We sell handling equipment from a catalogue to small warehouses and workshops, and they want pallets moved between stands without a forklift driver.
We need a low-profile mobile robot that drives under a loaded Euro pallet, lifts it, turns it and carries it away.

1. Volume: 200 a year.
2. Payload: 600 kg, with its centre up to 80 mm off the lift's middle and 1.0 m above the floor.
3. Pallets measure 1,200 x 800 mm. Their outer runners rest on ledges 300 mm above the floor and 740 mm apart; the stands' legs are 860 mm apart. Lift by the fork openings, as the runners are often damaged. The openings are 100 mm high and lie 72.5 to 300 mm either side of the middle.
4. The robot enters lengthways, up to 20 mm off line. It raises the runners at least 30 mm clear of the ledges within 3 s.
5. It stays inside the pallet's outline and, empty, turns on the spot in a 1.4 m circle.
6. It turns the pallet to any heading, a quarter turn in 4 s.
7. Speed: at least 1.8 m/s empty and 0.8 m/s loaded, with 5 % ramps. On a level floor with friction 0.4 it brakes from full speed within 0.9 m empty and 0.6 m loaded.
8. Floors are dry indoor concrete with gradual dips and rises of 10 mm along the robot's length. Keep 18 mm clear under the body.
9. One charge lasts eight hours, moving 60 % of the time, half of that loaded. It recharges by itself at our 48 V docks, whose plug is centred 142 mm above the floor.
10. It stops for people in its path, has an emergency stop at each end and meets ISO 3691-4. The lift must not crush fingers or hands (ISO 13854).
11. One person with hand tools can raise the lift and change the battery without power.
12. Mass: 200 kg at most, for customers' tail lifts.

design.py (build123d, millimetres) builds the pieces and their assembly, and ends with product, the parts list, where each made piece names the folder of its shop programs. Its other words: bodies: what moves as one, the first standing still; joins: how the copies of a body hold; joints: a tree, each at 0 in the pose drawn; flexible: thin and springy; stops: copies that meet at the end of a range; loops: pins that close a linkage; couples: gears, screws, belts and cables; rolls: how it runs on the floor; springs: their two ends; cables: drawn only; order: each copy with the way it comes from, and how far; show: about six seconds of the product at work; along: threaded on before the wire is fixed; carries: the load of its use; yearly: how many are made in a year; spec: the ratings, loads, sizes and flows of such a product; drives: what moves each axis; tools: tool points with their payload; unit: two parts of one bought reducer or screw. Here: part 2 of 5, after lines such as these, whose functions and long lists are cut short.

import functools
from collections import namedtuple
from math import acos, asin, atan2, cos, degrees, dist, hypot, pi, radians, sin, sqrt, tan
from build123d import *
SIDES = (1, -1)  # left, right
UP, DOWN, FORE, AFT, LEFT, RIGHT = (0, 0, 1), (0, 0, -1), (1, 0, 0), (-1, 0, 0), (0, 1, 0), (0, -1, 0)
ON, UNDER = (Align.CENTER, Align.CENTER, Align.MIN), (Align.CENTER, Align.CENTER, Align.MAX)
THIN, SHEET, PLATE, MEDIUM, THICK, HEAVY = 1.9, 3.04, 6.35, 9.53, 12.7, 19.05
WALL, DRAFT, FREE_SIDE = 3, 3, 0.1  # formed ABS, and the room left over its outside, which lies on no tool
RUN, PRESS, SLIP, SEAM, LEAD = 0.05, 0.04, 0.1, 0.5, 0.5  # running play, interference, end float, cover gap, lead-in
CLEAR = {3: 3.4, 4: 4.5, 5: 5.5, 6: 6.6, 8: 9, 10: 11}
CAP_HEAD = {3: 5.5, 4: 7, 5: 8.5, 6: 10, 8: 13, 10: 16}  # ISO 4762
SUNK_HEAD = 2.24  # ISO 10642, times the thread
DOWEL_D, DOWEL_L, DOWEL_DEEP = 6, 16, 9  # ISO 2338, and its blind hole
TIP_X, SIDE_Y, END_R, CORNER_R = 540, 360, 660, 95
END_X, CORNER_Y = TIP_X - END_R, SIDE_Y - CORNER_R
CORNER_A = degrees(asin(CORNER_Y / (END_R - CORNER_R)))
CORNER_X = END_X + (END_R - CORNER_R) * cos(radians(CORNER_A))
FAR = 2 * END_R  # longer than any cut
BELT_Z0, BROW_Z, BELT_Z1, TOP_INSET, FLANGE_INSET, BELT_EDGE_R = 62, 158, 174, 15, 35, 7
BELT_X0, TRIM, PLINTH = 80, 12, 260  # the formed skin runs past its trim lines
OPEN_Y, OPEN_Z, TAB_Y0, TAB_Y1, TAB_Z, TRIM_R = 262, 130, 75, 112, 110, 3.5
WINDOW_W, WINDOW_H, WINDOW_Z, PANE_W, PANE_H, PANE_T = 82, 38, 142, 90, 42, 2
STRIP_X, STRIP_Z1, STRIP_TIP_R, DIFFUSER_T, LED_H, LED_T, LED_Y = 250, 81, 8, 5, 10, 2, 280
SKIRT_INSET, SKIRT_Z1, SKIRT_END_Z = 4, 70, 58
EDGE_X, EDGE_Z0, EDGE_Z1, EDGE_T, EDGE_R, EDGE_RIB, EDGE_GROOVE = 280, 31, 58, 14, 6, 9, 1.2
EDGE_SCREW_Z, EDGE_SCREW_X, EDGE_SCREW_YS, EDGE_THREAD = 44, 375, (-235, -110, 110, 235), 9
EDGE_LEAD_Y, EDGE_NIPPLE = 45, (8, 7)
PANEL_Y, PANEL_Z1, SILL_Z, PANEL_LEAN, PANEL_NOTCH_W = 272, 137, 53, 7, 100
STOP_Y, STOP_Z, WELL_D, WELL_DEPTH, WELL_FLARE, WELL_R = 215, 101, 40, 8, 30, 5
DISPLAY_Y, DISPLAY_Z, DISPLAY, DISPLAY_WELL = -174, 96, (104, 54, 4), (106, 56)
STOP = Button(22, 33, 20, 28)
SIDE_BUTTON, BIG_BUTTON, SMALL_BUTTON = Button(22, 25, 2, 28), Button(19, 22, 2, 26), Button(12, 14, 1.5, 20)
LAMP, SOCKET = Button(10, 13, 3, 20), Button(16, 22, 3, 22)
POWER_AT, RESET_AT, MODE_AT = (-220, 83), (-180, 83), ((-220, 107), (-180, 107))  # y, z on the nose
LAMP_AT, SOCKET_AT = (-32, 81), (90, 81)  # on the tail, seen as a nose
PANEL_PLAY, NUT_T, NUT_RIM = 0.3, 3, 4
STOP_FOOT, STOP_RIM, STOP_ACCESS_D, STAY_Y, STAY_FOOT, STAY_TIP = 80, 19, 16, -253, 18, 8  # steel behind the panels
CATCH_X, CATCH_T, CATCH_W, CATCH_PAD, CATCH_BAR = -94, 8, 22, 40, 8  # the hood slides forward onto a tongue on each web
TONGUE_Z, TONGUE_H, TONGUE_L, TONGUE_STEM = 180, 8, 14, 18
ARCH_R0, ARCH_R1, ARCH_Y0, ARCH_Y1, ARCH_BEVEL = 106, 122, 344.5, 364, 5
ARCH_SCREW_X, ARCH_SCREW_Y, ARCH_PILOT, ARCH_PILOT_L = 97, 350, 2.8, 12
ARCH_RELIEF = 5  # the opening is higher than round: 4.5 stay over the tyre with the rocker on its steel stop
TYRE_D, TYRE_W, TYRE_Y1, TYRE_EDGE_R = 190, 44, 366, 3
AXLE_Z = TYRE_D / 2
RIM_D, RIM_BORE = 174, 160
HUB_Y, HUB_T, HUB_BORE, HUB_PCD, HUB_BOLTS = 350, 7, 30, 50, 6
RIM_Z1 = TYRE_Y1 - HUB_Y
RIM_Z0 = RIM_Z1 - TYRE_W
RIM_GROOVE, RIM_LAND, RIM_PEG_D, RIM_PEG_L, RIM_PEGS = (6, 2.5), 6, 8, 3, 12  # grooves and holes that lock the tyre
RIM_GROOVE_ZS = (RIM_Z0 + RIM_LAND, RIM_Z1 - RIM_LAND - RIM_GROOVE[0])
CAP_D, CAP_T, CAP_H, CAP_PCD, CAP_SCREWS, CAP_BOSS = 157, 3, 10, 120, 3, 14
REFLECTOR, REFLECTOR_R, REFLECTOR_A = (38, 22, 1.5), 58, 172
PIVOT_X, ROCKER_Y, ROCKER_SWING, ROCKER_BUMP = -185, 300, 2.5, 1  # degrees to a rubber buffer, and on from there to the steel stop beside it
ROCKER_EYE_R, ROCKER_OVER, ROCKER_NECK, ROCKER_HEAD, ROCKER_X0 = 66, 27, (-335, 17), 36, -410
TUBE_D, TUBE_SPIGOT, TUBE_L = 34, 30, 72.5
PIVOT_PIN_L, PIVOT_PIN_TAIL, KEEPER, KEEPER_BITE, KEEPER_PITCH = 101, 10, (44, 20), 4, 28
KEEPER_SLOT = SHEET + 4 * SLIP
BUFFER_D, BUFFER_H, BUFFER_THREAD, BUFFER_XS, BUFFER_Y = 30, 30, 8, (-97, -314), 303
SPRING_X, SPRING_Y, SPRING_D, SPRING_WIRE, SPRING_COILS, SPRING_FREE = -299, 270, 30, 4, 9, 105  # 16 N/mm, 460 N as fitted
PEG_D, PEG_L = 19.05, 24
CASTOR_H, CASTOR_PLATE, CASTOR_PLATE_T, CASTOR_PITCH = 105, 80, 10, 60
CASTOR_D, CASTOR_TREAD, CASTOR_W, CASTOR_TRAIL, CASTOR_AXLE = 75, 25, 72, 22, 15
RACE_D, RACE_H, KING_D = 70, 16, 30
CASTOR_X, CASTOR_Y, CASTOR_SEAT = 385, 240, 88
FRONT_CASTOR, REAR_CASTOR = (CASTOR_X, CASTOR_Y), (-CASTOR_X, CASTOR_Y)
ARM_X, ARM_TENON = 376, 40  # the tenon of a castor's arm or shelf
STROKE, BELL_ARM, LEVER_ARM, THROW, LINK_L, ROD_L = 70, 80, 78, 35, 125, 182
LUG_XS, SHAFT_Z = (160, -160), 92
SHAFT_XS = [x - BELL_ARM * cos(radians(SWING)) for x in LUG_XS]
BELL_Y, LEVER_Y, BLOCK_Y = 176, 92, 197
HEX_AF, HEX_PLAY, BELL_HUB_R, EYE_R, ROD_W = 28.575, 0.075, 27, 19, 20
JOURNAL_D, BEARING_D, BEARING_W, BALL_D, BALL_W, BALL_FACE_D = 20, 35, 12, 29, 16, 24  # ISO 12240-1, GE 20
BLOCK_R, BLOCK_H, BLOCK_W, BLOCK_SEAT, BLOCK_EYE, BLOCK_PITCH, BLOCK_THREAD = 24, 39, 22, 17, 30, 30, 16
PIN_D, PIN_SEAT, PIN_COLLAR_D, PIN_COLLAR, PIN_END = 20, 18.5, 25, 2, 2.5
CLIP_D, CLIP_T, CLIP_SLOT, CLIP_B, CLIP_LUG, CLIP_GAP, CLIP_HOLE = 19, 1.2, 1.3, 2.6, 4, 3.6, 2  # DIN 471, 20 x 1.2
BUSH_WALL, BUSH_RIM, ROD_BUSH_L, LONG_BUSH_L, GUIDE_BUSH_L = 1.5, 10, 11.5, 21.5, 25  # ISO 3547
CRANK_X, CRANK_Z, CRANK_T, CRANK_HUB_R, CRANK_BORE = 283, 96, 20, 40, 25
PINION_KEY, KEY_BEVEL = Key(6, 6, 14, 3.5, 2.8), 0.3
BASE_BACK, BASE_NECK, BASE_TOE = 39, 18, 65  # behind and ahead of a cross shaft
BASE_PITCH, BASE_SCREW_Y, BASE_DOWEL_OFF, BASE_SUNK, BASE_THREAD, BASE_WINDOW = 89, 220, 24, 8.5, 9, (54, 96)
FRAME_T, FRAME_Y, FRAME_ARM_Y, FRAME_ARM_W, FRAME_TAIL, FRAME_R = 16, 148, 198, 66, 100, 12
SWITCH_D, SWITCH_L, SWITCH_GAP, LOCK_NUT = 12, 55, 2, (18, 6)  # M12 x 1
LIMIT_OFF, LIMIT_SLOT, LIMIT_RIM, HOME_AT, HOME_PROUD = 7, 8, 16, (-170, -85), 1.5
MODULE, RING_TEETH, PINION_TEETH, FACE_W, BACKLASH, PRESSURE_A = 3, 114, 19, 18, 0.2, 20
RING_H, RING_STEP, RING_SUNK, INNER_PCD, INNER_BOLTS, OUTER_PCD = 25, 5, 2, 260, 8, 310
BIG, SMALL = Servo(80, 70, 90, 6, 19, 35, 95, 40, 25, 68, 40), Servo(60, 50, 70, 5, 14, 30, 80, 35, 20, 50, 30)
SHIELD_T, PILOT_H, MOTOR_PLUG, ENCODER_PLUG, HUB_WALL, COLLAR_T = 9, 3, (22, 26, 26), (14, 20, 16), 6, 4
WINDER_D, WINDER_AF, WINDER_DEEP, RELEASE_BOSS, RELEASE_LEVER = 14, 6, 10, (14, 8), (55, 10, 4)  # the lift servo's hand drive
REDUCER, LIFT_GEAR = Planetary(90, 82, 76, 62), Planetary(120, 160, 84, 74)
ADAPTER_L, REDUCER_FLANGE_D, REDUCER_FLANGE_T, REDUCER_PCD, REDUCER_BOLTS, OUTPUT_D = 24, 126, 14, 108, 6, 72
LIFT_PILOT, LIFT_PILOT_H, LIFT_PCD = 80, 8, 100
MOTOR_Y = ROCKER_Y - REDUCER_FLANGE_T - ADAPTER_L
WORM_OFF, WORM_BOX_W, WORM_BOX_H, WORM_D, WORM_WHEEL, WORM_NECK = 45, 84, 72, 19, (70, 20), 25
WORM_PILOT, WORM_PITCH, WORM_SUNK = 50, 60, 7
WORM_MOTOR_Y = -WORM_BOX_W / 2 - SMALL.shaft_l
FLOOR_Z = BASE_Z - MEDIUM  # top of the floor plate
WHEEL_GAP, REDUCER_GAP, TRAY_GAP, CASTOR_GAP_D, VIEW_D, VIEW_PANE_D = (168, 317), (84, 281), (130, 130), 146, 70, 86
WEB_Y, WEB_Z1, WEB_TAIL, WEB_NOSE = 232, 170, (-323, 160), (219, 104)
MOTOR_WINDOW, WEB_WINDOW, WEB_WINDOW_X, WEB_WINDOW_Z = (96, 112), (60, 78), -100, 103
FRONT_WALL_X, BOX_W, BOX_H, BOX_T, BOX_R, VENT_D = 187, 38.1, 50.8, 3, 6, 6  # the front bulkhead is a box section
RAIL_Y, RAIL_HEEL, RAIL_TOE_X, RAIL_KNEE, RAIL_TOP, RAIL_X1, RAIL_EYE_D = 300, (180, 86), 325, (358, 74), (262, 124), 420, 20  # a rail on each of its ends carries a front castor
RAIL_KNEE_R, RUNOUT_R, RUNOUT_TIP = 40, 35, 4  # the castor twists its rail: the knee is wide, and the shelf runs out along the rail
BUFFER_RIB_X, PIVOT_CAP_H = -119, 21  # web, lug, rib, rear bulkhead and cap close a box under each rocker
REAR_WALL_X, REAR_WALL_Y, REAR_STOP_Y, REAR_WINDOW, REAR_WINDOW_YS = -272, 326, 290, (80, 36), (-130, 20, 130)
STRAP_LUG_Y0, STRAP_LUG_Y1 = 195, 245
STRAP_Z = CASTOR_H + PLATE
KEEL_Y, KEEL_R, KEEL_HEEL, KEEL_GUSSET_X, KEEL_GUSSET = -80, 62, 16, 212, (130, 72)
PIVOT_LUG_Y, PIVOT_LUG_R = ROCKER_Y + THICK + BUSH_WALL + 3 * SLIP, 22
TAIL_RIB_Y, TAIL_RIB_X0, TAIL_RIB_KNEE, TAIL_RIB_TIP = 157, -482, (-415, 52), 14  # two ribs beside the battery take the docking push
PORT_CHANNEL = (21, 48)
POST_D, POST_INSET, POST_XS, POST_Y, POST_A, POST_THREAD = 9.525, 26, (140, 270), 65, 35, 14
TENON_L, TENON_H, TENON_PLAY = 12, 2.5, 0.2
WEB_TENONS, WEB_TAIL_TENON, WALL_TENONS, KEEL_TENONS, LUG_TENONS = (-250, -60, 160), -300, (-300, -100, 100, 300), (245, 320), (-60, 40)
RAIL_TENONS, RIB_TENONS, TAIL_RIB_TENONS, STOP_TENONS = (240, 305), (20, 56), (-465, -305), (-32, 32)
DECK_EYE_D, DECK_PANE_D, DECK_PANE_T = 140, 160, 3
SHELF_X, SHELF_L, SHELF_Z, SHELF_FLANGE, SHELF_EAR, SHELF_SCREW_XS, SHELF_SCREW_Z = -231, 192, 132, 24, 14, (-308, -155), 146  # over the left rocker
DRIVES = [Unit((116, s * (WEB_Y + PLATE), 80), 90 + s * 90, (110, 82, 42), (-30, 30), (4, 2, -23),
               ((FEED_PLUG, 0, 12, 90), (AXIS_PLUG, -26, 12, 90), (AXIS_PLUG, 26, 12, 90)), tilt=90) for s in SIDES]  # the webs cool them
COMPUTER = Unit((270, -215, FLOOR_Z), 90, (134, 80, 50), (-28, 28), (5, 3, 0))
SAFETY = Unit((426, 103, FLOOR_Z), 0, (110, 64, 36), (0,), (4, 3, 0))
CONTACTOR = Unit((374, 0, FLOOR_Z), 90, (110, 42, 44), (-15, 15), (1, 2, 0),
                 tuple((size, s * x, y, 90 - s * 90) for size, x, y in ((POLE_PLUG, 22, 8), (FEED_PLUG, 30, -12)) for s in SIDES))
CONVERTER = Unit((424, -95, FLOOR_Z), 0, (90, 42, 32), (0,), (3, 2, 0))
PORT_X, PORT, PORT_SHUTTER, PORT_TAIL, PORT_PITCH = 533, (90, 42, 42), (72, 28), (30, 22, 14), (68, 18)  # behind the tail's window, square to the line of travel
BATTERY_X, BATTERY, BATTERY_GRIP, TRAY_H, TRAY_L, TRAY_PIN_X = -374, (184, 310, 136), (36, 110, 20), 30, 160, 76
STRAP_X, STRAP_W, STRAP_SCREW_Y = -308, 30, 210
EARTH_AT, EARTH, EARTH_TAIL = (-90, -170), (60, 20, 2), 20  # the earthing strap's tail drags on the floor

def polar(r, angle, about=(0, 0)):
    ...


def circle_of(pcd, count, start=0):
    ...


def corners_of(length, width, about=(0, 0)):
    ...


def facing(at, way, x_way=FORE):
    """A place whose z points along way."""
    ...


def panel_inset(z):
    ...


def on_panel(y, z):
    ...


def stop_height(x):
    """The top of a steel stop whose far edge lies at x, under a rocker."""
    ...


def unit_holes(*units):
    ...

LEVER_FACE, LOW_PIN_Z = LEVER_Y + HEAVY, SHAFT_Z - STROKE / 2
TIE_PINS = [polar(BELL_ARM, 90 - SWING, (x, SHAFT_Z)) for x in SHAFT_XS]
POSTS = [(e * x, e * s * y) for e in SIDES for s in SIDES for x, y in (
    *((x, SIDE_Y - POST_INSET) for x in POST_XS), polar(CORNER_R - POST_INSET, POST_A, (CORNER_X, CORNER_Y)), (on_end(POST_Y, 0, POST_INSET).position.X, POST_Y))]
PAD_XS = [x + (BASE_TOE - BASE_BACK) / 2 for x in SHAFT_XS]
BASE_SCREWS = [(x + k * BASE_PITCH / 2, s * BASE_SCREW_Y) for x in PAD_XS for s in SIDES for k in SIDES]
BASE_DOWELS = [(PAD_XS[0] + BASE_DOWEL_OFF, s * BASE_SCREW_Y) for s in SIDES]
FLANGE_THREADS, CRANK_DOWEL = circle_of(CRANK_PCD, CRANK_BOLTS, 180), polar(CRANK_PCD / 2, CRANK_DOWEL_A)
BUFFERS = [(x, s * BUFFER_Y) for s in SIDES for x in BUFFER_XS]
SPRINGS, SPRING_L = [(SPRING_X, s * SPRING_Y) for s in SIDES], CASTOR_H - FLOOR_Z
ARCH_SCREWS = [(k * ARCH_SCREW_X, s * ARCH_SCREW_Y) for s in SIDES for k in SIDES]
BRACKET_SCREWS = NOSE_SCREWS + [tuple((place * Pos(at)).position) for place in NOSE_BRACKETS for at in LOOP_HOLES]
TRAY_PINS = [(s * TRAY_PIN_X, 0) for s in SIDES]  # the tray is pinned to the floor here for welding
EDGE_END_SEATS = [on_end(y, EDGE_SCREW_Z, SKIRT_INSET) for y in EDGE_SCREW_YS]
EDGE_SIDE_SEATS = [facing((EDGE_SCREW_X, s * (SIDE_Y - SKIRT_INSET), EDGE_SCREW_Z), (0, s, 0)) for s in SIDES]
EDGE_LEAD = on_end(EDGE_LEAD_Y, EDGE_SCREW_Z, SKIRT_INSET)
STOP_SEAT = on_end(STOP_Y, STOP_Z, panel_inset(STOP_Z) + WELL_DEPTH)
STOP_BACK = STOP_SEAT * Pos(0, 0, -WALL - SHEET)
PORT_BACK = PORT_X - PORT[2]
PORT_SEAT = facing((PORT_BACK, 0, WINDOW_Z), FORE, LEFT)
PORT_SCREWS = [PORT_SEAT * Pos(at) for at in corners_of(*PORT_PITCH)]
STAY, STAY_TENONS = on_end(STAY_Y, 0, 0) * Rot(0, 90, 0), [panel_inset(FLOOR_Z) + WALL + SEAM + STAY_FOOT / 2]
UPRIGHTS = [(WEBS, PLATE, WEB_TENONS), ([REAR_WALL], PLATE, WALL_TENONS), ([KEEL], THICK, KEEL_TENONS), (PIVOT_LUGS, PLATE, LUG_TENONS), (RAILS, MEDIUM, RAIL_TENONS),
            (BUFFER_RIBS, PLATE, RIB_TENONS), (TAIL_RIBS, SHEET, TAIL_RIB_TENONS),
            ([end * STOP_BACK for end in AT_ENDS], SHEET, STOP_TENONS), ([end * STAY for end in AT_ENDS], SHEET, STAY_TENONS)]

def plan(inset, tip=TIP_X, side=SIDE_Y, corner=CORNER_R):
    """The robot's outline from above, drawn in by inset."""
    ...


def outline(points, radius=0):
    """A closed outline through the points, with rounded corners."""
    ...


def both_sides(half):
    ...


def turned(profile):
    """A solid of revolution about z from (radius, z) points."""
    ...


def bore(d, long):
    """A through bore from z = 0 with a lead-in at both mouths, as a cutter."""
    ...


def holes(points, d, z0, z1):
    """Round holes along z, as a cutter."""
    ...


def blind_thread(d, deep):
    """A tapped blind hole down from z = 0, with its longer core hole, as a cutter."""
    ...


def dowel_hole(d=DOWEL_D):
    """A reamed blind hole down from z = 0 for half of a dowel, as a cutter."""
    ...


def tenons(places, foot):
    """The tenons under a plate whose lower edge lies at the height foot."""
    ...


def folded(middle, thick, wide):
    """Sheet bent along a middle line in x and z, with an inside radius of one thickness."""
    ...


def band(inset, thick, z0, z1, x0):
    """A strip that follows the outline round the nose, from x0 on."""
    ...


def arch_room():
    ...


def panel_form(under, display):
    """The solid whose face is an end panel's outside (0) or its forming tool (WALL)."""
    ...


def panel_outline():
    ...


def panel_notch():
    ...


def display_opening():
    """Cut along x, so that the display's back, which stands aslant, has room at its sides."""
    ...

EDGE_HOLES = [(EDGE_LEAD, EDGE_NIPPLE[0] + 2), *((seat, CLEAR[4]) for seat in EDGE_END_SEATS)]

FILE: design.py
SKIRT_HOLES = [*EDGE_HOLES, *((seat, CLEAR[4]) for seat in EDGE_SIDE_SEATS)]
NOSE_HOLES = [(STOP_SEAT, STOP.d + SEAM), *((on_panel(*at), BIG_BUTTON.d + SEAM) for at in (POWER_AT, RESET_AT)),
              *((on_panel(*at), SMALL_BUTTON.d + PANEL_PLAY) for at in MODE_AT), *EDGE_HOLES]
TAIL_HOLES = [(STOP_SEAT, STOP.d + SEAM), (on_panel(*LAMP_AT), LAMP.d + PANEL_PLAY), (on_panel(*SOCKET_AT), SOCKET.d + SEAM), *EDGE_HOLES]


def end_panel(display, drilled):
    outside, inside = panel_form(0, display), panel_form(WALL, display)
    with BuildPart() as p:
        extrude(Plane.YZ.offset(CORNER_X) * panel_outline(), END_R)
        add(outside, mode=Mode.INTERSECT)
        add(inside, mode=Mode.SUBTRACT)
        extrude(Plane.YZ.offset(CORNER_X) * panel_notch(), END_R, mode=Mode.SUBTRACT)
        for seat, d in drilled:
            with Locations(seat):
                Cylinder(d / 2, 4 * WALL, mode=Mode.SUBTRACT)
        if display:
            extrude(Plane.YZ.offset(CORNER_X) * display_opening(), END_R, mode=Mode.SUBTRACT)
    return p.part


def make_nose_panel():
    return end_panel(False, NOSE_HOLES)


def make_tail_panel():
    return end_panel(True, TAIL_HOLES)


def make_end_window():
    with BuildPart() as p:
        with BuildSketch():
            RectangleRounded(PANE_W, PANE_H, TRIM_R)
        extrude(amount=PANE_T)
    return p.part


def make_display_window():
    with BuildPart() as p:
        with BuildSketch():
            RectangleRounded(*DISPLAY[:2], WALL)
        extrude(amount=PANE_T)
    return p.part


def make_floor_window():
    with BuildPart() as p:
        Cylinder(VIEW_PANE_D / 2, DECK_PANE_T, align=ON)
    return p.part


def make_skirt():
    with BuildPart() as p:
        add(band(SKIRT_INSET, THIN, FLOOR_Z, SKIRT_Z1, BELT_X0))
        add(arch_room(), mode=Mode.SUBTRACT)
        wide = degrees(asin(OPEN_Y / (END_R - SKIRT_INSET)))
        dip = outline([(END_X, 0), *(polar(FAR, s * wide, (END_X, 0)) for s in SIDES)])
        extrude(Plane.XY.offset(SKIRT_END_Z) * dip, SKIRT_Z1, mode=Mode.SUBTRACT)
        for seat, d in SKIRT_HOLES:
            with Locations(seat):
                Cylinder(d / 2, 4 * THIN, mode=Mode.SUBTRACT)
    return p.part


DIFFUSER_H = STRIP_Z1 - SEAM - BELT_Z0
DIFFUSER_A = degrees(asin(OPEN_Y / (END_R - SKIRT_INSET)))


def corner_strip(inset, thick, high, end_a):
    with BuildPart() as p:
        add(band(inset, thick, -high / 2, high / 2, STRIP_X + SEAM))
        split(bisect_by=Plane((END_X, 0, 0), z_dir=(*polar(1, end_a + 90), 0)))
    return p.part


def make_diffuser():
    with BuildPart() as p:
        add(corner_strip(SKIRT_INSET - DIFFUSER_T, DIFFUSER_T, DIFFUSER_H, DIFFUSER_A))
        fillet(p.edges().filter_by(Axis.Y).group_by(Axis.X)[0], TRIM_R)
        fillet(p.faces().sort_by(Axis.Y)[0].edges().filter_by(Axis.Z, reverse=True), STRIP_TIP_R)
    return p.part


def make_led_strip():
    return corner_strip(SKIRT_INSET, LED_T, LED_H, degrees(asin(LED_Y / END_R)))


def make_contact_edge():
    with BuildSketch() as section:
        Rectangle(EDGE_T, EDGE_Z1 - EDGE_Z0, align=(Align.MIN, Align.CENTER))
        fillet(section.vertices().group_by(Axis.X)[-1], EDGE_R)
        with Locations([(EDGE_T, s * EDGE_RIB / 2) for s in SIDES]):
            Circle(EDGE_GROOVE, mode=Mode.SUBTRACT)
    y, z = SIDE_Y - SKIRT_INSET, (EDGE_Z0 + EDGE_Z1) / 2
    with BuildPart() as p:
        extrude(Plane((EDGE_X, y, z), LEFT, FORE) * section.sketch, CORNER_X - EDGE_X, dir=FORE)
        revolve(Plane((CORNER_X, y, z), LEFT, FORE) * section.sketch, Axis((CORNER_X, CORNER_Y, 0), DOWN), 90 - CORNER_A)
        revolve(Plane((TIP_X - SKIRT_INSET, 0, z), FORE, RIGHT) * section.sketch, Axis((END_X, 0, 0), UP), CORNER_A)
        extrude(outline([(EDGE_X, y + EDGE_R), (EDGE_X + 2 * EDGE_T, y + EDGE_T + 1), (EDGE_X, y + EDGE_T + 1)]), SKIRT_Z1, mode=Mode.SUBTRACT)
        mirror(about=Plane.XZ)
        with Locations(EDGE_END_SEATS + EDGE_SIDE_SEATS):
            Cylinder(4 / 2, 2 * EDGE_THREAD, mode=Mode.SUBTRACT)
        with Locations(EDGE_LEAD):
            Cylinder(EDGE_NIPPLE[0] / 2, 2 * EDGE_NIPPLE[1])
    return p.part


def make_wheel_arch():
    with BuildPart() as p:
        wide = ARCH_Y1 - ARCH_Y0
        add(turned([(0, 0), (ARCH_R1, 0), (ARCH_R1, wide - ARCH_BEVEL), (ARCH_R1 - ARCH_BEVEL, wide), (0, wide)]))
        with BuildSketch():
            with Locations((0, ARCH_RELIEF / 2)):
                SlotCenterToCenter(ARCH_RELIEF, 2 * ARCH_R0, rotation=90)
        extrude(amount=wide, mode=Mode.SUBTRACT)
        chamfer(p.faces().sort_by(Axis.Z)[-1].inner_wires()[0].edges(), 1)
        split(bisect_by=Plane((0, FLOOR_Z - AXLE_Z, 0), z_dir=LEFT))
        with Locations((0, FLOOR_Z - AXLE_Z, 0)):
            Box(2 * sqrt(ARCH_R0**2 - (AXLE_Z - FLOOR_Z - WALL)**2), 2 * ARCH_BEVEL, wide, align=ON, mode=Mode.SUBTRACT)
        with Locations([facing((s * ARCH_SCREW_X, FLOOR_Z - AXLE_Z, ARCH_SCREW_Y - ARCH_Y0), LEFT) for s in SIDES]):
            Cylinder(ARCH_PILOT / 2, ARCH_PILOT_L, align=ON, mode=Mode.SUBTRACT)
        with Locations((0, ARCH_R1, wide)):  # the covers' seam runs on over the crown, as a groove
            Box(4 * SEAM, 4 * SEAM, 2 * wide, mode=Mode.SUBTRACT)
            Box(4 * SEAM, 2 * ARCH_BEVEL + 4 * SEAM, 2 * ARCH_BEVEL + 4 * SEAM, mode=Mode.SUBTRACT)
    return p.part


# ---------------------------------------------------------------- chassis

def make_floor_plate():
    with BuildPart() as p:
        with BuildSketch():
            add(plan(SKIRT_INSET))
            for long, y in (WHEEL_GAP, REDUCER_GAP):
                with Locations([(0, s * TYRE_Y1) for s in SIDES]):
                    RectangleRounded(long, 2 * (TYRE_Y1 - y), TRIM_R, mode=Mode.SUBTRACT)
            with Locations([(x, s * y) for x, y in (FRONT_CASTOR, REAR_CASTOR) for s in SIDES]):
                Circle(CASTOR_GAP_D / 2, mode=Mode.SUBTRACT)
            Circle(VIEW_D / 2, mode=Mode.SUBTRACT)
            with Locations((BATTERY_X, 0)):
                RectangleRounded(*TRAY_GAP, TRIM, mode=Mode.SUBTRACT)
        extrude(amount=SHEET)
        for places, thick, along in UPRIGHTS:
            with Locations([place * Pos(u, 0, thick / 2) for place in places for u in along]):
                Box(TENON_L + TENON_PLAY, FAR, thick + TENON_PLAY, mode=Mode.SUBTRACT)
        add(holes(unit_holes(COMPUTER, SAFETY, CONTACTOR, CONVERTER) + BRACKET_SCREWS + [EARTH_AT], 3, 0, SHEET), mode=Mode.SUBTRACT)
        add(holes(BUFFERS + BASE_SCREWS + BASE_DOWELS, CLEAR[8], 0, SHEET), mode=Mode.SUBTRACT)  # the pads' taps and reamer run out
        add(Pos(BATTERY_X, 0) * holes(TRAY_PINS, DOWEL_D, 0, SHEET), mode=Mode.SUBTRACT)
        add(holes(ARCH_SCREWS, CLEAR[4], 0, SHEET), mode=Mode.SUBTRACT)
        add(holes(POSTS, POST_D + 2 * SLIP, 0, SHEET), mode=Mode.SUBTRACT)
        add(holes(SPRINGS, PEG_D + 3 * SLIP, 0, SHEET), mode=Mode.SUBTRACT)
    return p.part


REAR_WINDOW_Z = (FLOOR_Z + CASTOR_H) / 2
# Lift down and lift up: each switch sees the end of the rear tie rod pin, in the last 3 mm of its own end of the stroke only.
LIMITS = [(SHAFT_XS[1] + s * (STROKE / 2 + LIMIT_OFF), TIE_PINS[1][1]) for s in SIDES]
KEEPER_Z = AXLE_Z - PIN_D / 2 + KEEPER_BITE - KEEPER[1] / 2 - SLIP
KEEPER_SCREWS = [(PIVOT_X + s * KEEPER_PITCH / 2, KEEPER_Z) for s in SIDES]


def web_window(grow):
    with BuildSketch() as s:
        RectangleRounded(WEB_WINDOW[0] + 2 * grow, WEB_WINDOW[1] + 2 * grow, TRIM + grow)
    return s.sketch


def bulkhead_notch():
    with BuildSketch() as s:
        with Locations((FRONT_WALL_X + BOX_W / 2, FLOOR_Z)):
            Rectangle(BOX_W + TENON_PLAY, 2 * BOX_H + TENON_PLAY)
    return s.sketch


def make_web():
    ear, root = LIMITS[0][1] + LIMIT_RIM, CATCH_X + CATCH_T / 2 + 2 * SEAM
    with BuildPart() as p:
        with BuildSketch():
            add(outline([(REAR_WALL_X, FLOOR_Z), (WEB_NOSE[0], FLOOR_Z), WEB_NOSE, (LUG_XS[0], WEB_Z1), (LIMITS[0][0] + 2 * LIMIT_RIM, WEB_Z1), (LIMITS[0][0] + LIMIT_RIM, ear),
                         (LIMITS[1][0] - LIMIT_RIM, ear), WEB_TAIL, (WEB_TAIL[0], STRAP_Z), (REAR_WALL_X, STRAP_Z)]))
            tip, top = root - TONGUE_L, TONGUE_Z + TONGUE_H
            add(outline([(root, WEB_Z1), (root, TONGUE_Z), (tip + COLLAR_T, TONGUE_Z), (tip, TONGUE_Z + WALL), (tip, top), (root + TONGUE_STEM / 2, top), (root + TONGUE_STEM, WEB_Z1)]))
            add([tenons(WEB_TENONS, FLOOR_Z), tenons([WEB_TAIL_TENON], STRAP_Z)])
            with Locations([(x, FLOOR_Z) for x in PAD_XS]):
                Rectangle(2 * TENON_L + TENON_PLAY, 2 * (MEDIUM + TENON_PLAY), mode=Mode.SUBTRACT)
            add(bulkhead_notch(), mode=Mode.SUBTRACT)
            with Locations((0, AXLE_Z)):
                RectangleRounded(*MOTOR_WINDOW, TRIM, mode=Mode.SUBTRACT)
            with Locations((WEB_WINDOW_X, WEB_WINDOW_Z)):
                add(web_window(0), mode=Mode.SUBTRACT)
            with Locations(LIMITS):
                SlotCenterToCenter(LIMIT_SLOT, SWITCH_D + PANEL_PLAY, mode=Mode.SUBTRACT)
        extrude(amount=PLATE)
        add(holes([(x, SHELF_SCREW_Z) for x in SHELF_SCREW_XS], 5, 0, PLATE), mode=Mode.SUBTRACT)
        add(holes([(x, z) for x, _, z in unit_holes(DRIVES[0])], 3, 0, PLATE), mode=Mode.SUBTRACT)
        add(Pos(PIVOT_X, AXLE_Z) * bore(PIN_D, PLATE), mode=Mode.SUBTRACT)
    return p.part


def make_front_bulkhead():
    with BuildPart() as p:
        with BuildSketch():
            RectangleRounded(BOX_W, BOX_H, BOX_R)
            RectangleRounded(BOX_W - 2 * BOX_T, BOX_H - 2 * BOX_T, BOX_R - BOX_T, mode=Mode.SUBTRACT)
        extrude(amount=RAIL_Y, both=True)
        with Locations(facing((0, 0, 0), AFT, UP)):
            Cylinder(VENT_D / 2, BOX_W, align=ON, mode=Mode.SUBTRACT)
    return p.part


def make_rear_bulkhead():
    """Its low ends are the steel stops that a rocker meets as its wheel rises."""
    stop = stop_height(REAR_WALL_X - PLATE)
    with BuildPart() as p:
        with BuildSketch():
            add(outline(both_sides([(REAR_WALL_Y, FLOOR_Z), (REAR_WALL_Y, stop), (REAR_STOP_Y, stop), (STRAP_LUG_Y1, CASTOR_H)])))
            add(tenons(WALL_TENONS, FLOOR_Z))
            with Locations([(y, REAR_WINDOW_Z) for y in REAR_WINDOW_YS]):
                SlotOverall(*REAR_WINDOW, mode=Mode.SUBTRACT)
        extrude(amount=PLATE)
    return p.part


LIFT_SCREWS = [(CRANK_X + x, CRANK_Z + z) for x, z in circle_of(LIFT_PCD, 4, 45)]


def make_keel():
    """Straddles the front bulkhead and carries the lift gearbox."""
    with BuildPart() as p:
        with BuildSketch() as s:
            heel, top, nose = FRONT_WALL_X - KEEL_HEEL, CRANK_Z + KEEL_R, CRANK_X + KEEL_R
            add(outline([(heel, FLOOR_Z), (nose, FLOOR_Z), (nose, top), (KEEL_GUSSET_X - TRIM, top), (heel, CRANK_Z)]))
            fillet([v for v in s.vertices() if v.Y > FLOOR_Z + 1], 2 * TRIM)
            add(tenons(KEEL_TENONS, FLOOR_Z))
            add(bulkhead_notch(), mode=Mode.SUBTRACT)
        extrude(amount=THICK)
        add(Pos(CRANK_X, CRANK_Z) * bore(LIFT_PILOT, THICK), mode=Mode.SUBTRACT)
        add(holes(LIFT_SCREWS, CLEAR[10], 0, THICK), mode=Mode.SUBTRACT)
    return p.part


def make_keel_gusset():
    long, high = KEEL_GUSSET
    with BuildPart() as p:
        extrude(outline([(PLATE, 0), (long, 0), (long, PLATE), (PLATE, high), (0, high), (0, PLATE)]), PLATE)
    return p.part


def make_pivot_lug():
    foot, heel, toe = FLOOR_Z - AXLE_Z, REAR_WALL_X - PIVOT_X, BUFFER_RIB_X + PLATE - PIVOT_X
    with BuildPart() as p:
        with BuildSketch() as s:
            add(outline([(heel, foot), (toe, foot), (toe, foot + BUFFER_H), (PIVOT_LUG_R, PIVOT_LUG_R), (-PIVOT_LUG_R, PIVOT_LUG_R), (heel, foot + BUFFER_H)]))
            fillet(s.vertices().group_by(Axis.Y)[-1], EYE_R)
            add(tenons(LUG_TENONS, foot))
        extrude(amount=PLATE)
        add(bore(PIN_D, PLATE), mode=Mode.SUBTRACT)
        add(Pos(-PIVOT_X, -AXLE_Z) * holes(KEEPER_SCREWS, 5, 0, PLATE), mode=Mode.SUBTRACT)
    return p.part


PIVOT_SPAN = PIVOT_LUG_Y - WEB_Y - PLATE
PIVOT_CAP_XS, PIVOT_CAP_W = (REAR_WALL_X + SLIP + THIN / 2, BUFFER_RIB_X - SLIP - (PLATE + THIN) / 2), PIVOT_SPAN - 2 * SLIP
PIVOT_CAP_LINE = [(PIVOT_CAP_XS[0], 0), *((x, PIVOT_CAP_H - THIN / 2) for x in PIVOT_CAP_XS), (PIVOT_CAP_XS[1], 0)]


def make_pivot_cap():
    """Closes the box that carries the pivot's twist from the lug to the rear bulkhead."""
    with BuildPart() as p:
        add(folded(PIVOT_CAP_LINE, THIN, PIVOT_CAP_W))
        add(holes([(PIVOT_X, 0)], VENT_D, 0, PIVOT_CAP_H), mode=Mode.SUBTRACT)
    return p.part


def make_buffer_rib():
    """Carries the floor under the front buffer, and is the steel stop that a rocker meets as its wheel drops."""
    with BuildPart() as p:
        with BuildSketch():
            Rectangle(PIVOT_SPAN, stop_height(BUFFER_RIB_X + PLATE / 2) - FLOOR_Z, align=Align.MIN)
            add(tenons(RIB_TENONS, 0))
        extrude(amount=PLATE)
    return p.part


def make_tail_rib():
    """Runs aft from the rear bulkhead; the port bracket lies on its step and bears on its horn."""
    root, horn = REAR_WALL_X - PLATE, PORT_CHANNEL[0] - PORT_BACK
    step, top = (WINDOW_Z + s * PORT_CHANNEL[1] / 2 for s in (-1, 1))
    with BuildPart() as p:
        with BuildSketch() as s:
            add(outline([(root, FLOOR_Z), (root, TAIL_RIB_KNEE[1]), TAIL_RIB_KNEE, (horn + TAIL_RIB_TIP, top), (horn, top), (horn, step), (TAIL_RIB_X0, step), (TAIL_RIB_X0, FLOOR_Z)]))
            fillet(s.vertices().sort_by_distance((*TAIL_RIB_KNEE, 0))[0], 2 * TRIM)
            add(tenons(TAIL_RIB_TENONS, FLOOR_Z))
        extrude(amount=SHEET)
    return p.part


PORT_LINE = [(PORT_BACK - back, WINDOW_Z + z) for z, back in both_sides([((PORT_CHANNEL[1] - SHEET) / 2, back) for back in (PORT_CHANNEL[0], SHEET / 2)])]
PORT_SPAN, PORT_CUT = 2 * (TAIL_RIB_Y + SHEET), (PORT_TAIL[0] + SEAM, PORT_TAIL[1] + SEAM)


def make_port_bracket():
    """A channel across the tail; the port's terminal block is its pilot."""
    with BuildPart() as p:
        add(folded(PORT_LINE, SHEET, PORT_SPAN))
        with BuildSketch(Plane(PORT_SEAT)):
            RectangleRounded(*PORT_CUT, WALL)
        extrude(amount=-SHEET, mode=Mode.SUBTRACT)
        with Locations(PORT_SCREWS):
            Cylinder(CLEAR[5] / 2, SHEET, align=UNDER, mode=Mode.SUBTRACT)
    return p.part


def make_stop_bracket():
    """Leads a blow on the stop button past the panel into the floor."""
    screw = Plane(STOP_BACK).to_local_coords(EDGE_END_SEATS[-1].position)
    with BuildPart() as p:
        with BuildSketch() as s:
            add(outline(both_sides([(STOP_FOOT / 2, FLOOR_Z - STOP_Z), (STOP_RIM, STOP_RIM)])))
            fillet(s.vertices().group_by(Axis.Y)[-1], TRIM)
            add(tenons(STOP_TENONS, FLOOR_Z - STOP_Z))
            Circle(STOP.d / 2 + SEAM, mode=Mode.SUBTRACT)
            with Locations((screw.X, screw.Y)):
                Circle(STOP_ACCESS_D / 2, mode=Mode.SUBTRACT)
        extrude(amount=SHEET)
    return p.part

def make_panel_stay():
    """Stands edge-on behind an end panel; its x runs inward from the outline."""
    foot, sill, top = ((panel_inset(z) + WALL + SEAM, z) for z in (FLOOR_Z, SILL_Z, OPEN_Z))
    with BuildPart() as p:
        with BuildSketch():
            add(outline([foot, sill, top, (top[0] + STAY_TIP, OPEN_Z), (foot[0] + STAY_FOOT, FLOOR_Z)]))
            add(tenons(STAY_TENONS, FLOOR_Z))
        extrude(amount=SHEET)
    return p.part


def make_castor_rail():
    """Closes an end of the front bulkhead and reaches over the castor's sweep; its eye is in line with the lift servo's hand drive."""
    with BuildPart() as p:
        with BuildSketch() as s:
            add(outline([(RAIL_HEEL[0], FLOOR_Z), (RAIL_TOE_X, FLOOR_Z), RAIL_KNEE, (RAIL_X1, CASTOR_H - MEDIUM), (RAIL_X1, RAIL_TOP[1]), RAIL_TOP, RAIL_HEEL]))
            fillet([v for v in s.vertices() if v.Y > RAIL_KNEE[1] + 1], PLATE)
            fillet(s.vertices().sort_by_distance((*RAIL_KNEE, 0))[0], RAIL_KNEE_R)
            add(tenons(RAIL_TENONS, FLOOR_Z))
            with Locations((ARM_X, CASTOR_H + MEDIUM / 2)):
                Rectangle(ARM_TENON + TENON_PLAY, MEDIUM + TENON_PLAY, mode=Mode.SUBTRACT)
            with Locations((CRANK_X, CRANK_Z)):
                Circle(RAIL_EYE_D / 2, mode=Mode.SUBTRACT)
        extrude(amount=MEDIUM)
    return p.part


def castor_seat(end, root, thick):
    """The plate over a left castor, at the nose (1) or the tail (-1). root: its corners along the plate that carries it, from the robot's end inward."""
    half, at, y = CASTOR_SEAT / 2, (end * CASTOR_X, CASTOR_Y), root[0][1]
    near, far = at[0] - end * half, at[0] + end * half
    with BuildPart() as p:
        with BuildSketch() as s:
            add(outline([(near, CASTOR_Y - half), (far, CASTOR_Y - half), (far, CASTOR_Y + half), *root]))
            fillet([v for v in s.vertices() if v.Y < y - 1], PLATE)
            with Locations((end * ARM_X, y)):
                Rectangle(ARM_TENON, 2 * thick)
        extrude(amount=thick)
        add(holes(corners_of(CASTOR_PITCH, CASTOR_PITCH, at), CLEAR[8], 0, thick), mode=Mode.SUBTRACT)
        add(holes([at], KING_D + TRIM, 0, thick), mode=Mode.SUBTRACT)
    return p.part


def make_castor_shelf():
    """One shelf serves both sides, turned over."""
    back = CASTOR_X - CASTOR_SEAT / 2
    with BuildPart() as p:
        add(castor_seat(1, [(RAIL_X1, RAIL_Y), (back, RAIL_Y)], MEDIUM))
        with BuildSketch():
            with Locations((back - RUNOUT_R, RAIL_Y - RUNOUT_TIP - RUNOUT_R)):
                Rectangle(RUNOUT_R, RUNOUT_R + RUNOUT_TIP, align=Align.MIN)
                Circle(RUNOUT_R, mode=Mode.SUBTRACT)
        extrude(amount=MEDIUM)
    return p.part


def make_strap_lug():
    with BuildPart() as p:
        extrude(outline([(WEB_TAIL[0], STRAP_LUG_Y0), (REAR_WALL_X, STRAP_LUG_Y0), (REAR_WALL_X, STRAP_LUG_Y1), (WEB_TAIL[0], STRAP_LUG_Y1)], TRIM_R), PLATE)
        with Locations((WEB_TAIL_TENON, WEB_Y + PLATE / 2)):
            Box(TENON_L + TENON_PLAY, PLATE + TENON_PLAY, PLATE, align=ON, mode=Mode.SUBTRACT)
        add(holes([(STRAP_X, STRAP_SCREW_Y)], 6, 0, PLATE), mode=Mode.SUBTRACT)
    return p.part


def make_bearing_pad():
    """Carries a corner of the lift base; its tenon lies in a notch of the web."""
    half = (BASE_BACK + BASE_TOE) / 2
    with BuildPart() as p:
        extrude(outline(both_sides([(half, BLOCK_Y), (half, WEB_Y), (TENON_L, WEB_Y), (TENON_L, WEB_Y + PLATE - 1)])), MEDIUM)
        add(holes([(s * BASE_PITCH / 2, BASE_SCREW_Y) for s in SIDES], 8, 0, MEDIUM), mode=Mode.SUBTRACT)
        add(Pos(BASE_DOWEL_OFF, BASE_SCREW_Y) * bore(DOWEL_D, MEDIUM), mode=Mode.SUBTRACT)
    return p.part


POST_Z = FLOOR_Z - SHEET  # the posts stand in holes of the floor plate, flush with its underside
SHELL_POST_L = BELT_Z1 - WALL - POST_Z


def make_shell_post():
    with BuildPart() as p:
        Cylinder(POST_D / 2, SHELL_POST_L, align=ON)
        add(Pos(0, 0, SHELL_POST_L) * blind_thread(5, POST_THREAD), mode=Mode.SUBTRACT)
    return p.part


# ---------------------------------------------------------------- rockers, wheels and castors

def rocker_edge(x):
    """A point of the rocker's lower edge, which rises both ways from the pivot and so lands flat on each buffer."""
    swing = radians(ROCKER_SWING)
    return x, (FLOOR_Z + BUFFER_H - AXLE_Z) / cos(swing) + abs(x - PIVOT_X) * tan(swing)


def make_rocker_plate():
    head = [(ROCKER_NECK[0] - PLATE, ROCKER_HEAD), (ROCKER_X0, ROCKER_HEAD), (ROCKER_X0, CASTOR_H - THICK - AXLE_Z)]
    with BuildPart() as p:
        with BuildSketch():
            add(outline([(0, ROCKER_OVER), (PIVOT_X, ROCKER_OVER), ROCKER_NECK, *head, *map(rocker_edge, (ROCKER_NECK[0], PIVOT_X, 0))], PLATE))
            Circle(ROCKER_EYE_R)
            with Locations((-ARM_X, CASTOR_H + THICK / 2 - AXLE_Z)):
                Rectangle(ARM_TENON + TENON_PLAY, THICK + TENON_PLAY, mode=Mode.SUBTRACT)
        extrude(amount=THICK)
        add(bore(REDUCER.d, THICK), mode=Mode.SUBTRACT)
        add(holes(circle_of(REDUCER_PCD, REDUCER_BOLTS), CLEAR[8], 0, THICK), mode=Mode.SUBTRACT)
        add(holes([(PIVOT_X, 0)], TUBE_SPIGOT + 3 * SLIP, 0, THICK), mode=Mode.SUBTRACT)
    return p.part


BUSH_SEAT = PIN_D + 2 * BUSH_WALL
TUBE_PROFILE = [(TUBE_SPIGOT / 2 - LEAD, TUBE_L), (TUBE_SPIGOT / 2, TUBE_L - LEAD), (TUBE_SPIGOT / 2, TUBE_L - THICK), (TUBE_D / 2, TUBE_L - THICK), (TUBE_D / 2, 0)]


def make_rocker_tube():
    with BuildPart() as p:
        add(turned([(0, TUBE_L), *TUBE_PROFILE, (0, 0)]))
        add(bore(BUSH_SEAT, TUBE_L), mode=Mode.SUBTRACT)
    return p.part


def make_castor_arm():
    """Carries the rear castor; the spring pushes up on its lobe, and so presses the drive wheel down."""
    x, y = SPRING_X + SPRING_D / 2 + 1, SPRING_Y - SPRING_D / 2 - 1
    with BuildPart() as p:
        add(castor_seat(-1, [(ROCKER_X0, ROCKER_Y), (x, ROCKER_Y), (x, y), (CASTOR_SEAT / 2 - CASTOR_X, y)], THICK))
        add(holes(SPRINGS[:1], PEG_D + 3 * SLIP, 0, THICK), mode=Mode.SUBTRACT)
    return p.part


def make_spring_peg():
    with BuildPart() as p:
        Cylinder(PEG_D / 2, PEG_L, align=ON)
    return p.part


def make_rocker_spring():
    with BuildPart() as p:
        with BuildSketch():
            Circle(SPRING_D / 2)
            Circle(SPRING_D / 2 - SPRING_WIRE, mode=Mode.SUBTRACT)
        extrude(amount=SPRING_L)
    return p.part


def make_pivot_pin():
    with BuildPart() as p:
        Cylinder((PIN_D - RUN) / 2, PIVOT_PIN_L, align=ON)
        chamfer(p.edges().filter_by(GeomType.CIRCLE), 2 * LEAD)
        with Locations((PIN_D / 2 - KEEPER_BITE, 0, PIVOT_PIN_TAIL - SHEET / 2)):
            Box(PIN_D, PIN_D, KEEPER_SLOT, align=(Align.MIN, Align.CENTER, Align.CENTER), mode=Mode.SUBTRACT)
    return p.part


def make_pin_keeper():
    with BuildPart() as p:
        with BuildSketch():
            RectangleRounded(*KEEPER, TRIM_R)
        extrude(amount=SHEET)
        add(holes([(s * KEEPER_PITCH / 2, 0) for s in SIDES], CLEAR[5], 0, SHEET), mode=Mode.SUBTRACT)
    return p.part


def make_buffer():
    with BuildPart() as p:
        Cylinder(BUFFER_D / 2, BUFFER_H, align=ON)
        with Locations((0, 0, 0), (0, 0, BUFFER_H)):
            Cylinder(8 / 2, 2 * BUFFER_THREAD, mode=Mode.SUBTRACT)
    return p.part


CAP_HOLES = circle_of(CAP_PCD, CAP_SCREWS, 180 / CAP_SCREWS)
RIM_HOLES = [facing((x, y, (RIM_Z0 + RIM_Z1) / 2), (x, y, 0), UP) for x, y in circle_of(RIM_D, RIM_PEGS, 180 / RIM_PEGS)]


def rim():
    """Two grooves hold the tyre from the side, and a row of holes, which it fills, takes the torque."""
    with BuildPart() as p:
        with BuildSketch(Plane.XZ):
            add(outline([(RIM_BORE / 2, RIM_Z0), (RIM_D / 2, RIM_Z0), (RIM_D / 2, RIM_Z1), (RIM_BORE / 2, RIM_Z1)]))
            with Locations([(RIM_D / 2, z) for z in RIM_GROOVE_ZS]):
                Rectangle(*RIM_GROOVE[::-1], align=(Align.MAX, Align.MIN), mode=Mode.SUBTRACT)
        revolve(axis=Axis.Z)
        with Locations(RIM_HOLES):
            Cylinder(RIM_PEG_D / 2, 2 * RIM_PEG_L, mode=Mode.SUBTRACT)
    return p.part


def make_wheel_hub():
    with BuildPart() as p:
        add(rim())
        Cylinder(RIM_BORE / 2, HUB_T, align=ON)
        fillet([e for e in p.edges().filter_by(GeomType.CIRCLE).filter_by_position(Axis.Z, -SLIP, HUB_T + SLIP) if abs(e.radius - RIM_BORE / 2) < SLIP], 0.8)
        add(bore(HUB_BORE, HUB_T), mode=Mode.SUBTRACT)
        add(holes(circle_of(HUB_PCD, HUB_BOLTS), CLEAR[8], 0, HUB_T), mode=Mode.SUBTRACT)
        add(holes(CAP_HOLES, 4, 0, HUB_T), mode=Mode.SUBTRACT)
    return p.part


def make_tyre():
    with BuildPart() as p:
        add(holes([(0, 0)], TYRE_D, RIM_Z0, RIM_Z1))
        fillet(p.edges().filter_by(GeomType.CIRCLE), TYRE_EDGE_R)
        add(holes([(0, 0)], RIM_BORE, RIM_Z0, RIM_Z1), mode=Mode.SUBTRACT)
        add(rim(), mode=Mode.SUBTRACT)
    return p.part


def make_wheel_cap():
    with BuildPart() as p:
        add(holes([(0, 0)], CAP_D, CAP_H - CAP_T, CAP_H))
        chamfer(p.edges().group_by(Axis.Z)[-1], 1)
        add(holes(CAP_HOLES, CAP_BOSS, 0, CAP_H))
        with Locations([(x, y, CAP_H) for x, y in CAP_HOLES]):
            CounterSinkHole(CLEAR[4] / 2, SUNK_HEAD * 4 / 2, counter_sink_angle=90)
    return p.part


def make_reflector():
    with BuildPart() as p:
        with BuildSketch():
            SlotOverall(*REFLECTOR[:2])
        extrude(amount=REFLECTOR[2])
    return p.part


def king_pin(play):
    top, low = CASTOR_H - CASTOR_PLATE_T, CASTOR_H - CASTOR_PLATE_T - RACE_H + COLLAR_T
    return turned([(0, top), (KING_D / 2 + play, top), (KING_D / 2 + play, low + HUB_WALL + play), (KING_D - HUB_WALL + play, low + HUB_WALL + play),
                   (KING_D - HUB_WALL + play, low - play), (0, low - play)])


def make_castor_plate():
    with BuildPart() as p:
        with BuildSketch(Plane.XY.offset(CASTOR_H)):
            RectangleRounded(CASTOR_PLATE, CASTOR_PLATE, HUB_WALL)
        extrude(amount=-CASTOR_PLATE_T)
        add(king_pin(0))
        add(holes(corners_of(CASTOR_PITCH, CASTOR_PITCH), 8, CASTOR_H - CASTOR_PLATE_T, CASTOR_H), mode=Mode.SUBTRACT)
    return p.part


CASTOR_AXLE_AT = facing((-CASTOR_TRAIL, 0, CASTOR_D / 2), LEFT)


def make_castor_fork():
    top = CASTOR_H - CASTOR_PLATE_T
    with BuildPart() as p:
        add(holes([(0, 0)], RACE_D, top - RACE_H, top - SEAM))
        low = CASTOR_D / 2 - CASTOR_AXLE
        blade = outline([(-KING_D, top - SEAM), (-CASTOR_TRAIL - CASTOR_AXLE, low), (CASTOR_AXLE - CASTOR_TRAIL, low), (KING_D, top - SEAM)], HUB_WALL)
        extrude(Plane.XZ * blade, CASTOR_W / 2 - CASTOR_TREAD - 2 * SLIP, both=True)
        add(king_pin(RUN), mode=Mode.SUBTRACT)
        with Locations(CASTOR_AXLE_AT):
            Cylinder(CASTOR_AXLE / 2 + RUN, CASTOR_W, mode=Mode.SUBTRACT)
    return p.part


def make_castor_wheels():
    with BuildPart() as p:
        with Locations([CASTOR_AXLE_AT * Pos(0, 0, s * (CASTOR_W - CASTOR_TREAD) / 2) for s in SIDES]):
            Cylinder(CASTOR_D / 2, CASTOR_TREAD, rotation=(0, 0, 90))
        chamfer(p.edges().filter_by(GeomType.CIRCLE), 2)
        with Locations(CASTOR_AXLE_AT):
            Cylinder(CASTOR_AXLE / 2, CASTOR_W)
    return p.part


# ---------------------------------------------------------------- servos and gear units; z = 0 is the motor's flange

def servo_section(m):
    """The square case with its corners cleared for the flange screws."""
    notch = m.flange - m.pcd / sqrt(2) + CAP_HEAD[m.bolt] + 2
    with BuildSketch() as s:
        Rectangle(m.flange, m.flange)
        with Locations(corners_of(m.flange, m.flange)):
            RectangleRounded(notch, notch, m.bolt, mode=Mode.SUBTRACT)
    return s.sketch


def servo_shaft(m, play):
    """The shaft's end with its key."""
    with BuildPart() as p:
        Cylinder(m.shaft / 2 + play, m.shaft_l + play, align=ON)
        with Locations((m.shaft / 2, 0, PILOT_H + 1)):
            Box(m.bolt - 1 + 2 * play, m.bolt + 2 * play, m.shaft_l - PILOT_H - 1, align=ON)
    return p.part


def make_servo_housing(m):
    with BuildPart() as p:
        extrude(servo_section(m), -m.motor_l)
        with BuildSketch():
            RectangleRounded(m.flange, m.flange, COLLAR_T)
        extrude(amount=-SHIELD_T)
        Cylinder((m.pilot - RUN) / 2, PILOT_H, align=ON)
        chamfer(p.edges().group_by(Axis.Z)[-1], LEAD)
        add(holes(circle_of(m.pcd, 4, 45), CLEAR[m.bolt], -SHIELD_T, 0), mode=Mode.SUBTRACT)
        add(holes([(0, 0)], m.stator, SHIELD_T - m.motor_l, -SHIELD_T), mode=Mode.SUBTRACT)
        add(holes([(0, 0)], m.shaft + RUN, -m.motor_l, PILOT_H), mode=Mode.SUBTRACT)
    return p.part


def make_servo_stator(m):
    return turned([(m.rotor / 2 + SEAM, -SHIELD_T), (m.stator / 2, -SHIELD_T), (m.stator / 2, SHIELD_T - m.motor_l), (m.rotor / 2 + SEAM, SHIELD_T - m.motor_l)])


def make_servo_rotor(m):
    """Shaft, magnets, brake disc and encoder disc."""
    back = -m.motor_l - m.brake_l
    with BuildPart() as p:
        add(servo_shaft(m, 0))
        add(holes([(0, 0)], m.shaft, back - COLLAR_T, 0))
        add(holes([(0, 0)], m.rotor, SHIELD_T - m.motor_l + SLIP, -SHIELD_T - SLIP))
        add(holes([(0, 0)], m.stator - HUB_WALL, -m.motor_l - COLLAR_T, -m.motor_l - SEAM))
        add(holes([(0, 0)], m.rotor, back - COLLAR_T, back - COLLAR_T / 2))
    return p.part


def servo_cap(m, z0, z1, plug):
    with BuildPart() as p:
        extrude(Plane.XY.offset(z0) * servo_section(m), z1 - z0)
        with Locations((m.flange / 2, 0, (z0 + z1) / 2)):
            Box(*plug, align=(Align.MIN, Align.CENTER, Align.CENTER))
        add(holes([(0, 0)], m.stator - COLLAR_T, z1 - COLLAR_T - SEAM, z1), mode=Mode.SUBTRACT)
    return p.part


def make_servo_brake(m):
    with BuildPart() as p:
        add(servo_cap(m, -m.motor_l - m.brake_l, -m.motor_l, MOTOR_PLUG))
        Cylinder(m.shaft / 2 + 1, FAR, mode=Mode.SUBTRACT)
    return p.part


def make_servo_encoder(m):
    return servo_cap(m, -m.motor_l - m.brake_l - m.encoder_l, -m.motor_l - m.brake_l, ENCODER_PLUG)


WINDER_Z = -BIG.motor_l - BIG.brake_l - BIG.encoder_l


def make_lift_servo_rotor():
    """Its shaft runs on through the encoder and ends in a hexagon socket."""
    with BuildPart() as p:
        add(make_servo_rotor(BIG))
        add(holes([(0, 0)], WINDER_D, WINDER_Z, WINDER_Z + BIG.encoder_l))
        with BuildSketch(Plane.XY.offset(WINDER_Z)):
            RegularPolygon(WINDER_AF / 2, 6, major_radius=False)  # for a key to ISO 2936
        extrude(amount=WINDER_DEEP, mode=Mode.SUBTRACT)
    return p.part


def make_lift_servo_brake():
    """The hand release lever is drawn as one with the brake"""
    (d, high), (long, wide, thick) = RELEASE_BOSS, RELEASE_LEVER
    with BuildPart() as p:
        add(make_servo_brake(BIG))
        with Locations(facing((0, -BIG.flange / 2 - high, -BIG.motor_l - BIG.brake_l / 2), LEFT)):
            Cylinder(d / 2, high, align=ON)
            Box(long, wide, thick, align=(Align.MIN, Align.CENTER, Align.MIN))
    return p.part


def make_lift_servo_encoder():
    with BuildPart() as p:
        add(make_servo_encoder(BIG))
        Cylinder(WINDER_D / 2 + SEAM, FAR, mode=Mode.SUBTRACT)
    return p.part


def input_shape(m, stub_d, stub_l, play):
    """A gear unit's input: the hub for the motor's shaft, a thrust collar, and the sun or worm."""
    hub, end = m.shaft / 2 + HUB_WALL + play, m.shaft_l + COLLAR_T
    return turned([(0, PILOT_H + 1), (hub, PILOT_H + 1), (hub, TRIM - play), (hub + 2, TRIM - play), (hub + 2, TRIM + COLLAR_T + play), (hub, TRIM + COLLAR_T + play),
                   (hub, end + play), (stub_d / 2 + play, end + play), (stub_d / 2 + play, end + stub_l + play), (0, end + stub_l + play)])


def make_gear_input(m, stub_d, stub_l):
    with BuildPart() as p:
        add(input_shape(m, stub_d, stub_l, 0))
        add(servo_shaft(m, 0), mode=Mode.SUBTRACT)
    return p.part


def motor_seat(m):
    """Pilot recess and tapped holes for a servo, as a cutter."""
    with BuildPart() as p:
        Cylinder(m.pilot / 2, PILOT_H + 1, align=ON)
        add(holes(circle_of(m.pcd, 4, 45), m.bolt, 0, 2.5 * m.bolt))
    return p.part


SUN = (BIG.shaft, 2 * TRIM)
CARRIER_Z = BIG.shaft_l + COLLAR_T + 1
WORM = (WORM_D, WORM_BOX_W - TRIM)
WORM_INPUT_AT = facing((-WORM_OFF, WORM_MOTOR_Y, -WORM_BOX_H / 2), LEFT)


def carrier(g, end, play):
    """A planetary unit's carrier and its neck through the output bearings."""
    wall = g.long - 2 * COLLAR_T + play
    return turned([(0, CARRIER_Z - play), (g.room / 2 + play, CARRIER_Z - play), (g.room / 2 + play, wall), (g.neck / 2 + play, wall), (g.neck / 2 + play, end), (0, end)])


def planetary_housing(g, profile):
    with BuildPart() as p:
        with BuildSketch():
            RectangleRounded(BIG.flange, BIG.flange, COLLAR_T)
        extrude(amount=ADAPTER_L)
        add(turned([(0, ADAPTER_L), *profile, (0, profile[-1][1])]))
        add(motor_seat(BIG), mode=Mode.SUBTRACT)
        add(input_shape(BIG, *SUN, RUN), mode=Mode.SUBTRACT)
        add(carrier(g, FAR, RUN), mode=Mode.SUBTRACT)
    return p.part


def make_reducer_housing():
    seat, nose = ADAPTER_L + REDUCER_FLANGE_T, (REDUCER.d - RUN) / 2
    with BuildPart() as p:
        add(planetary_housing(REDUCER, [(REDUCER_FLANGE_D / 2, ADAPTER_L), (REDUCER_FLANGE_D / 2, seat), (nose, seat), (nose, REDUCER.long - 1), (nose - 1, REDUCER.long)]))
        add(holes(circle_of(REDUCER_PCD, REDUCER_BOLTS), 8, ADAPTER_L, seat), mode=Mode.SUBTRACT)
    return p.part


OUTPUT_Z = HUB_Y - MOTOR_Y


def make_reducer_output():
    with BuildPart() as p:
        add(carrier(REDUCER, OUTPUT_Z, 0))
        add(holes([(0, 0)], OUTPUT_D, REDUCER.long + SEAM, OUTPUT_Z))
        add(holes([(0, 0)], HUB_BORE - RUN, OUTPUT_Z, OUTPUT_Z + HUB_T - 1))
        chamfer(p.edges().group_by(Axis.Z)[-1], LEAD)
        add(input_shape(BIG, *SUN, SEAM), mode=Mode.SUBTRACT)
        add(holes(circle_of(HUB_PCD, HUB_BOLTS), 8, OUTPUT_Z - 2 * 8, OUTPUT_Z), mode=Mode.SUBTRACT)
    return p.part


def make_lift_gear_housing():
    pilot, end = (LIFT_PILOT - RUN) / 2, LIFT_GEAR.long + LIFT_PILOT_H
    with BuildPart() as p:
        add(planetary_housing(LIFT_GEAR, [(LIFT_GEAR.d / 2, ADAPTER_L), (LIFT_GEAR.d / 2, LIFT_GEAR.long), (pilot, LIFT_GEAR.long), (pilot, end - 1), (pilot - 1, end)]))
        add(holes(circle_of(LIFT_PCD, 4, 45), 10, LIFT_GEAR.long - 2 * 10, LIFT_GEAR.long), mode=Mode.SUBTRACT)
    return p.part


LIFT_MOTOR_Y = KEEL_Y + THICK + LIFT_GEAR.long
CRANK_SEAT_Z = LIFT_MOTOR_Y + LEVER_FACE - CRANK_T
PINION_Z = FRAME_T + RING_STEP
PINION_KEY_AT = facing((PIN_D / 2 - PINION_KEY.sunk, 0, PINION_Z + FACE_W / 2), FORE, UP)


def make_key(key):
    with BuildPart() as p:
        Box(key.long, key.wide, key.high, align=ON)
        chamfer(p.edges(), KEY_BEVEL)
    return p.part


def make_lift_gear_output():
    with BuildPart() as p:
        add(carrier(LIFT_GEAR, CRANK_SEAT_Z, 0))
        add(holes([(0, 0)], CRANK_BORE - RUN, CRANK_SEAT_Z, CRANK_SEAT_Z + CRANK_T / 2))
        chamfer(p.edges().group_by(Axis.Z)[-1], LEAD)
        add(input_shape(BIG, *SUN, SEAM), mode=Mode.SUBTRACT)
        add(holes(FLANGE_THREADS, 10, CRANK_SEAT_Z - 2 * 10, CRANK_SEAT_Z), mode=Mode.SUBTRACT)
        add(Pos(*CRANK_DOWEL, CRANK_SEAT_Z) * dowel_hole(), mode=Mode.SUBTRACT)
    return p.part


def worm_wheel(play):
    r, neck, middle, half = WORM_WHEEL[0] / 2 + play, WORM_NECK / 2 + play, -WORM_BOX_H / 2, WORM_WHEEL[1] / 2 + play
    low = HUB_WALL - WORM_BOX_H - play
    return turned([(0, low), (neck, low), (neck, middle - half), (r, middle - half), (r, middle + half), (neck, middle + half), (neck, PINION_Z), (0, PINION_Z)])


def make_turn_gear_housing():
    back, half = -WORM_OFF - SMALL.flange / 2, WORM_BOX_W / 2
    with BuildPart() as p:
        extrude(outline([(back, -half), (half, -half), (half, half), (back, half)], COLLAR_T), -WORM_BOX_H)
        Cylinder((WORM_PILOT - RUN) / 2, COLLAR_T, align=ON)
        chamfer(p.edges().group_by(Axis.Z)[-1], LEAD)
        with Locations(WORM_INPUT_AT):
            Box(SMALL.flange, SMALL.flange, SMALL.shaft_l + COLLAR_T, align=ON)
        add(WORM_INPUT_AT * motor_seat(SMALL), mode=Mode.SUBTRACT)
        add(WORM_INPUT_AT * input_shape(SMALL, *WORM, RUN), mode=Mode.SUBTRACT)
        add(worm_wheel(RUN), mode=Mode.SUBTRACT)
        add(holes(corners_of(WORM_PITCH, WORM_PITCH), 6, -2.5 * 6, 0), mode=Mode.SUBTRACT)
    return p.part


def clip_end(groove):
    """The end of a 20 mm shaft from its circlip groove on, as (radius, z) points."""
    r, end = (PIN_D - RUN) / 2, groove + CLIP_SLOT + PIN_END
    return [(r, groove), (CLIP_D / 2, groove), (CLIP_D / 2, groove + CLIP_SLOT), (r, groove + CLIP_SLOT), (r, end - LEAD), (r - LEAD, end), (0, end)]


def make_turn_gear_output():
    with BuildPart() as p:
        add(worm_wheel(0))
        add(turned([(0, PINION_Z), ((PIN_D - RUN) / 2, PINION_Z), *clip_end(PINION_Z + FACE_W)]))
        add(PINION_KEY_AT * make_key(PINION_KEY), mode=Mode.SUBTRACT)
    return p.part


# ---------------------------------------------------------------- lift

BEARING_Y = BLOCK_Y + BLOCK_SEAT - BEARING_W / 2
HEX_HALF, SHAFT_HALF, HEX_R = BEARING_Y - BALL_W / 2, BLOCK_Y + BLOCK_W, HEX_AF / 2 / cos(radians(30))
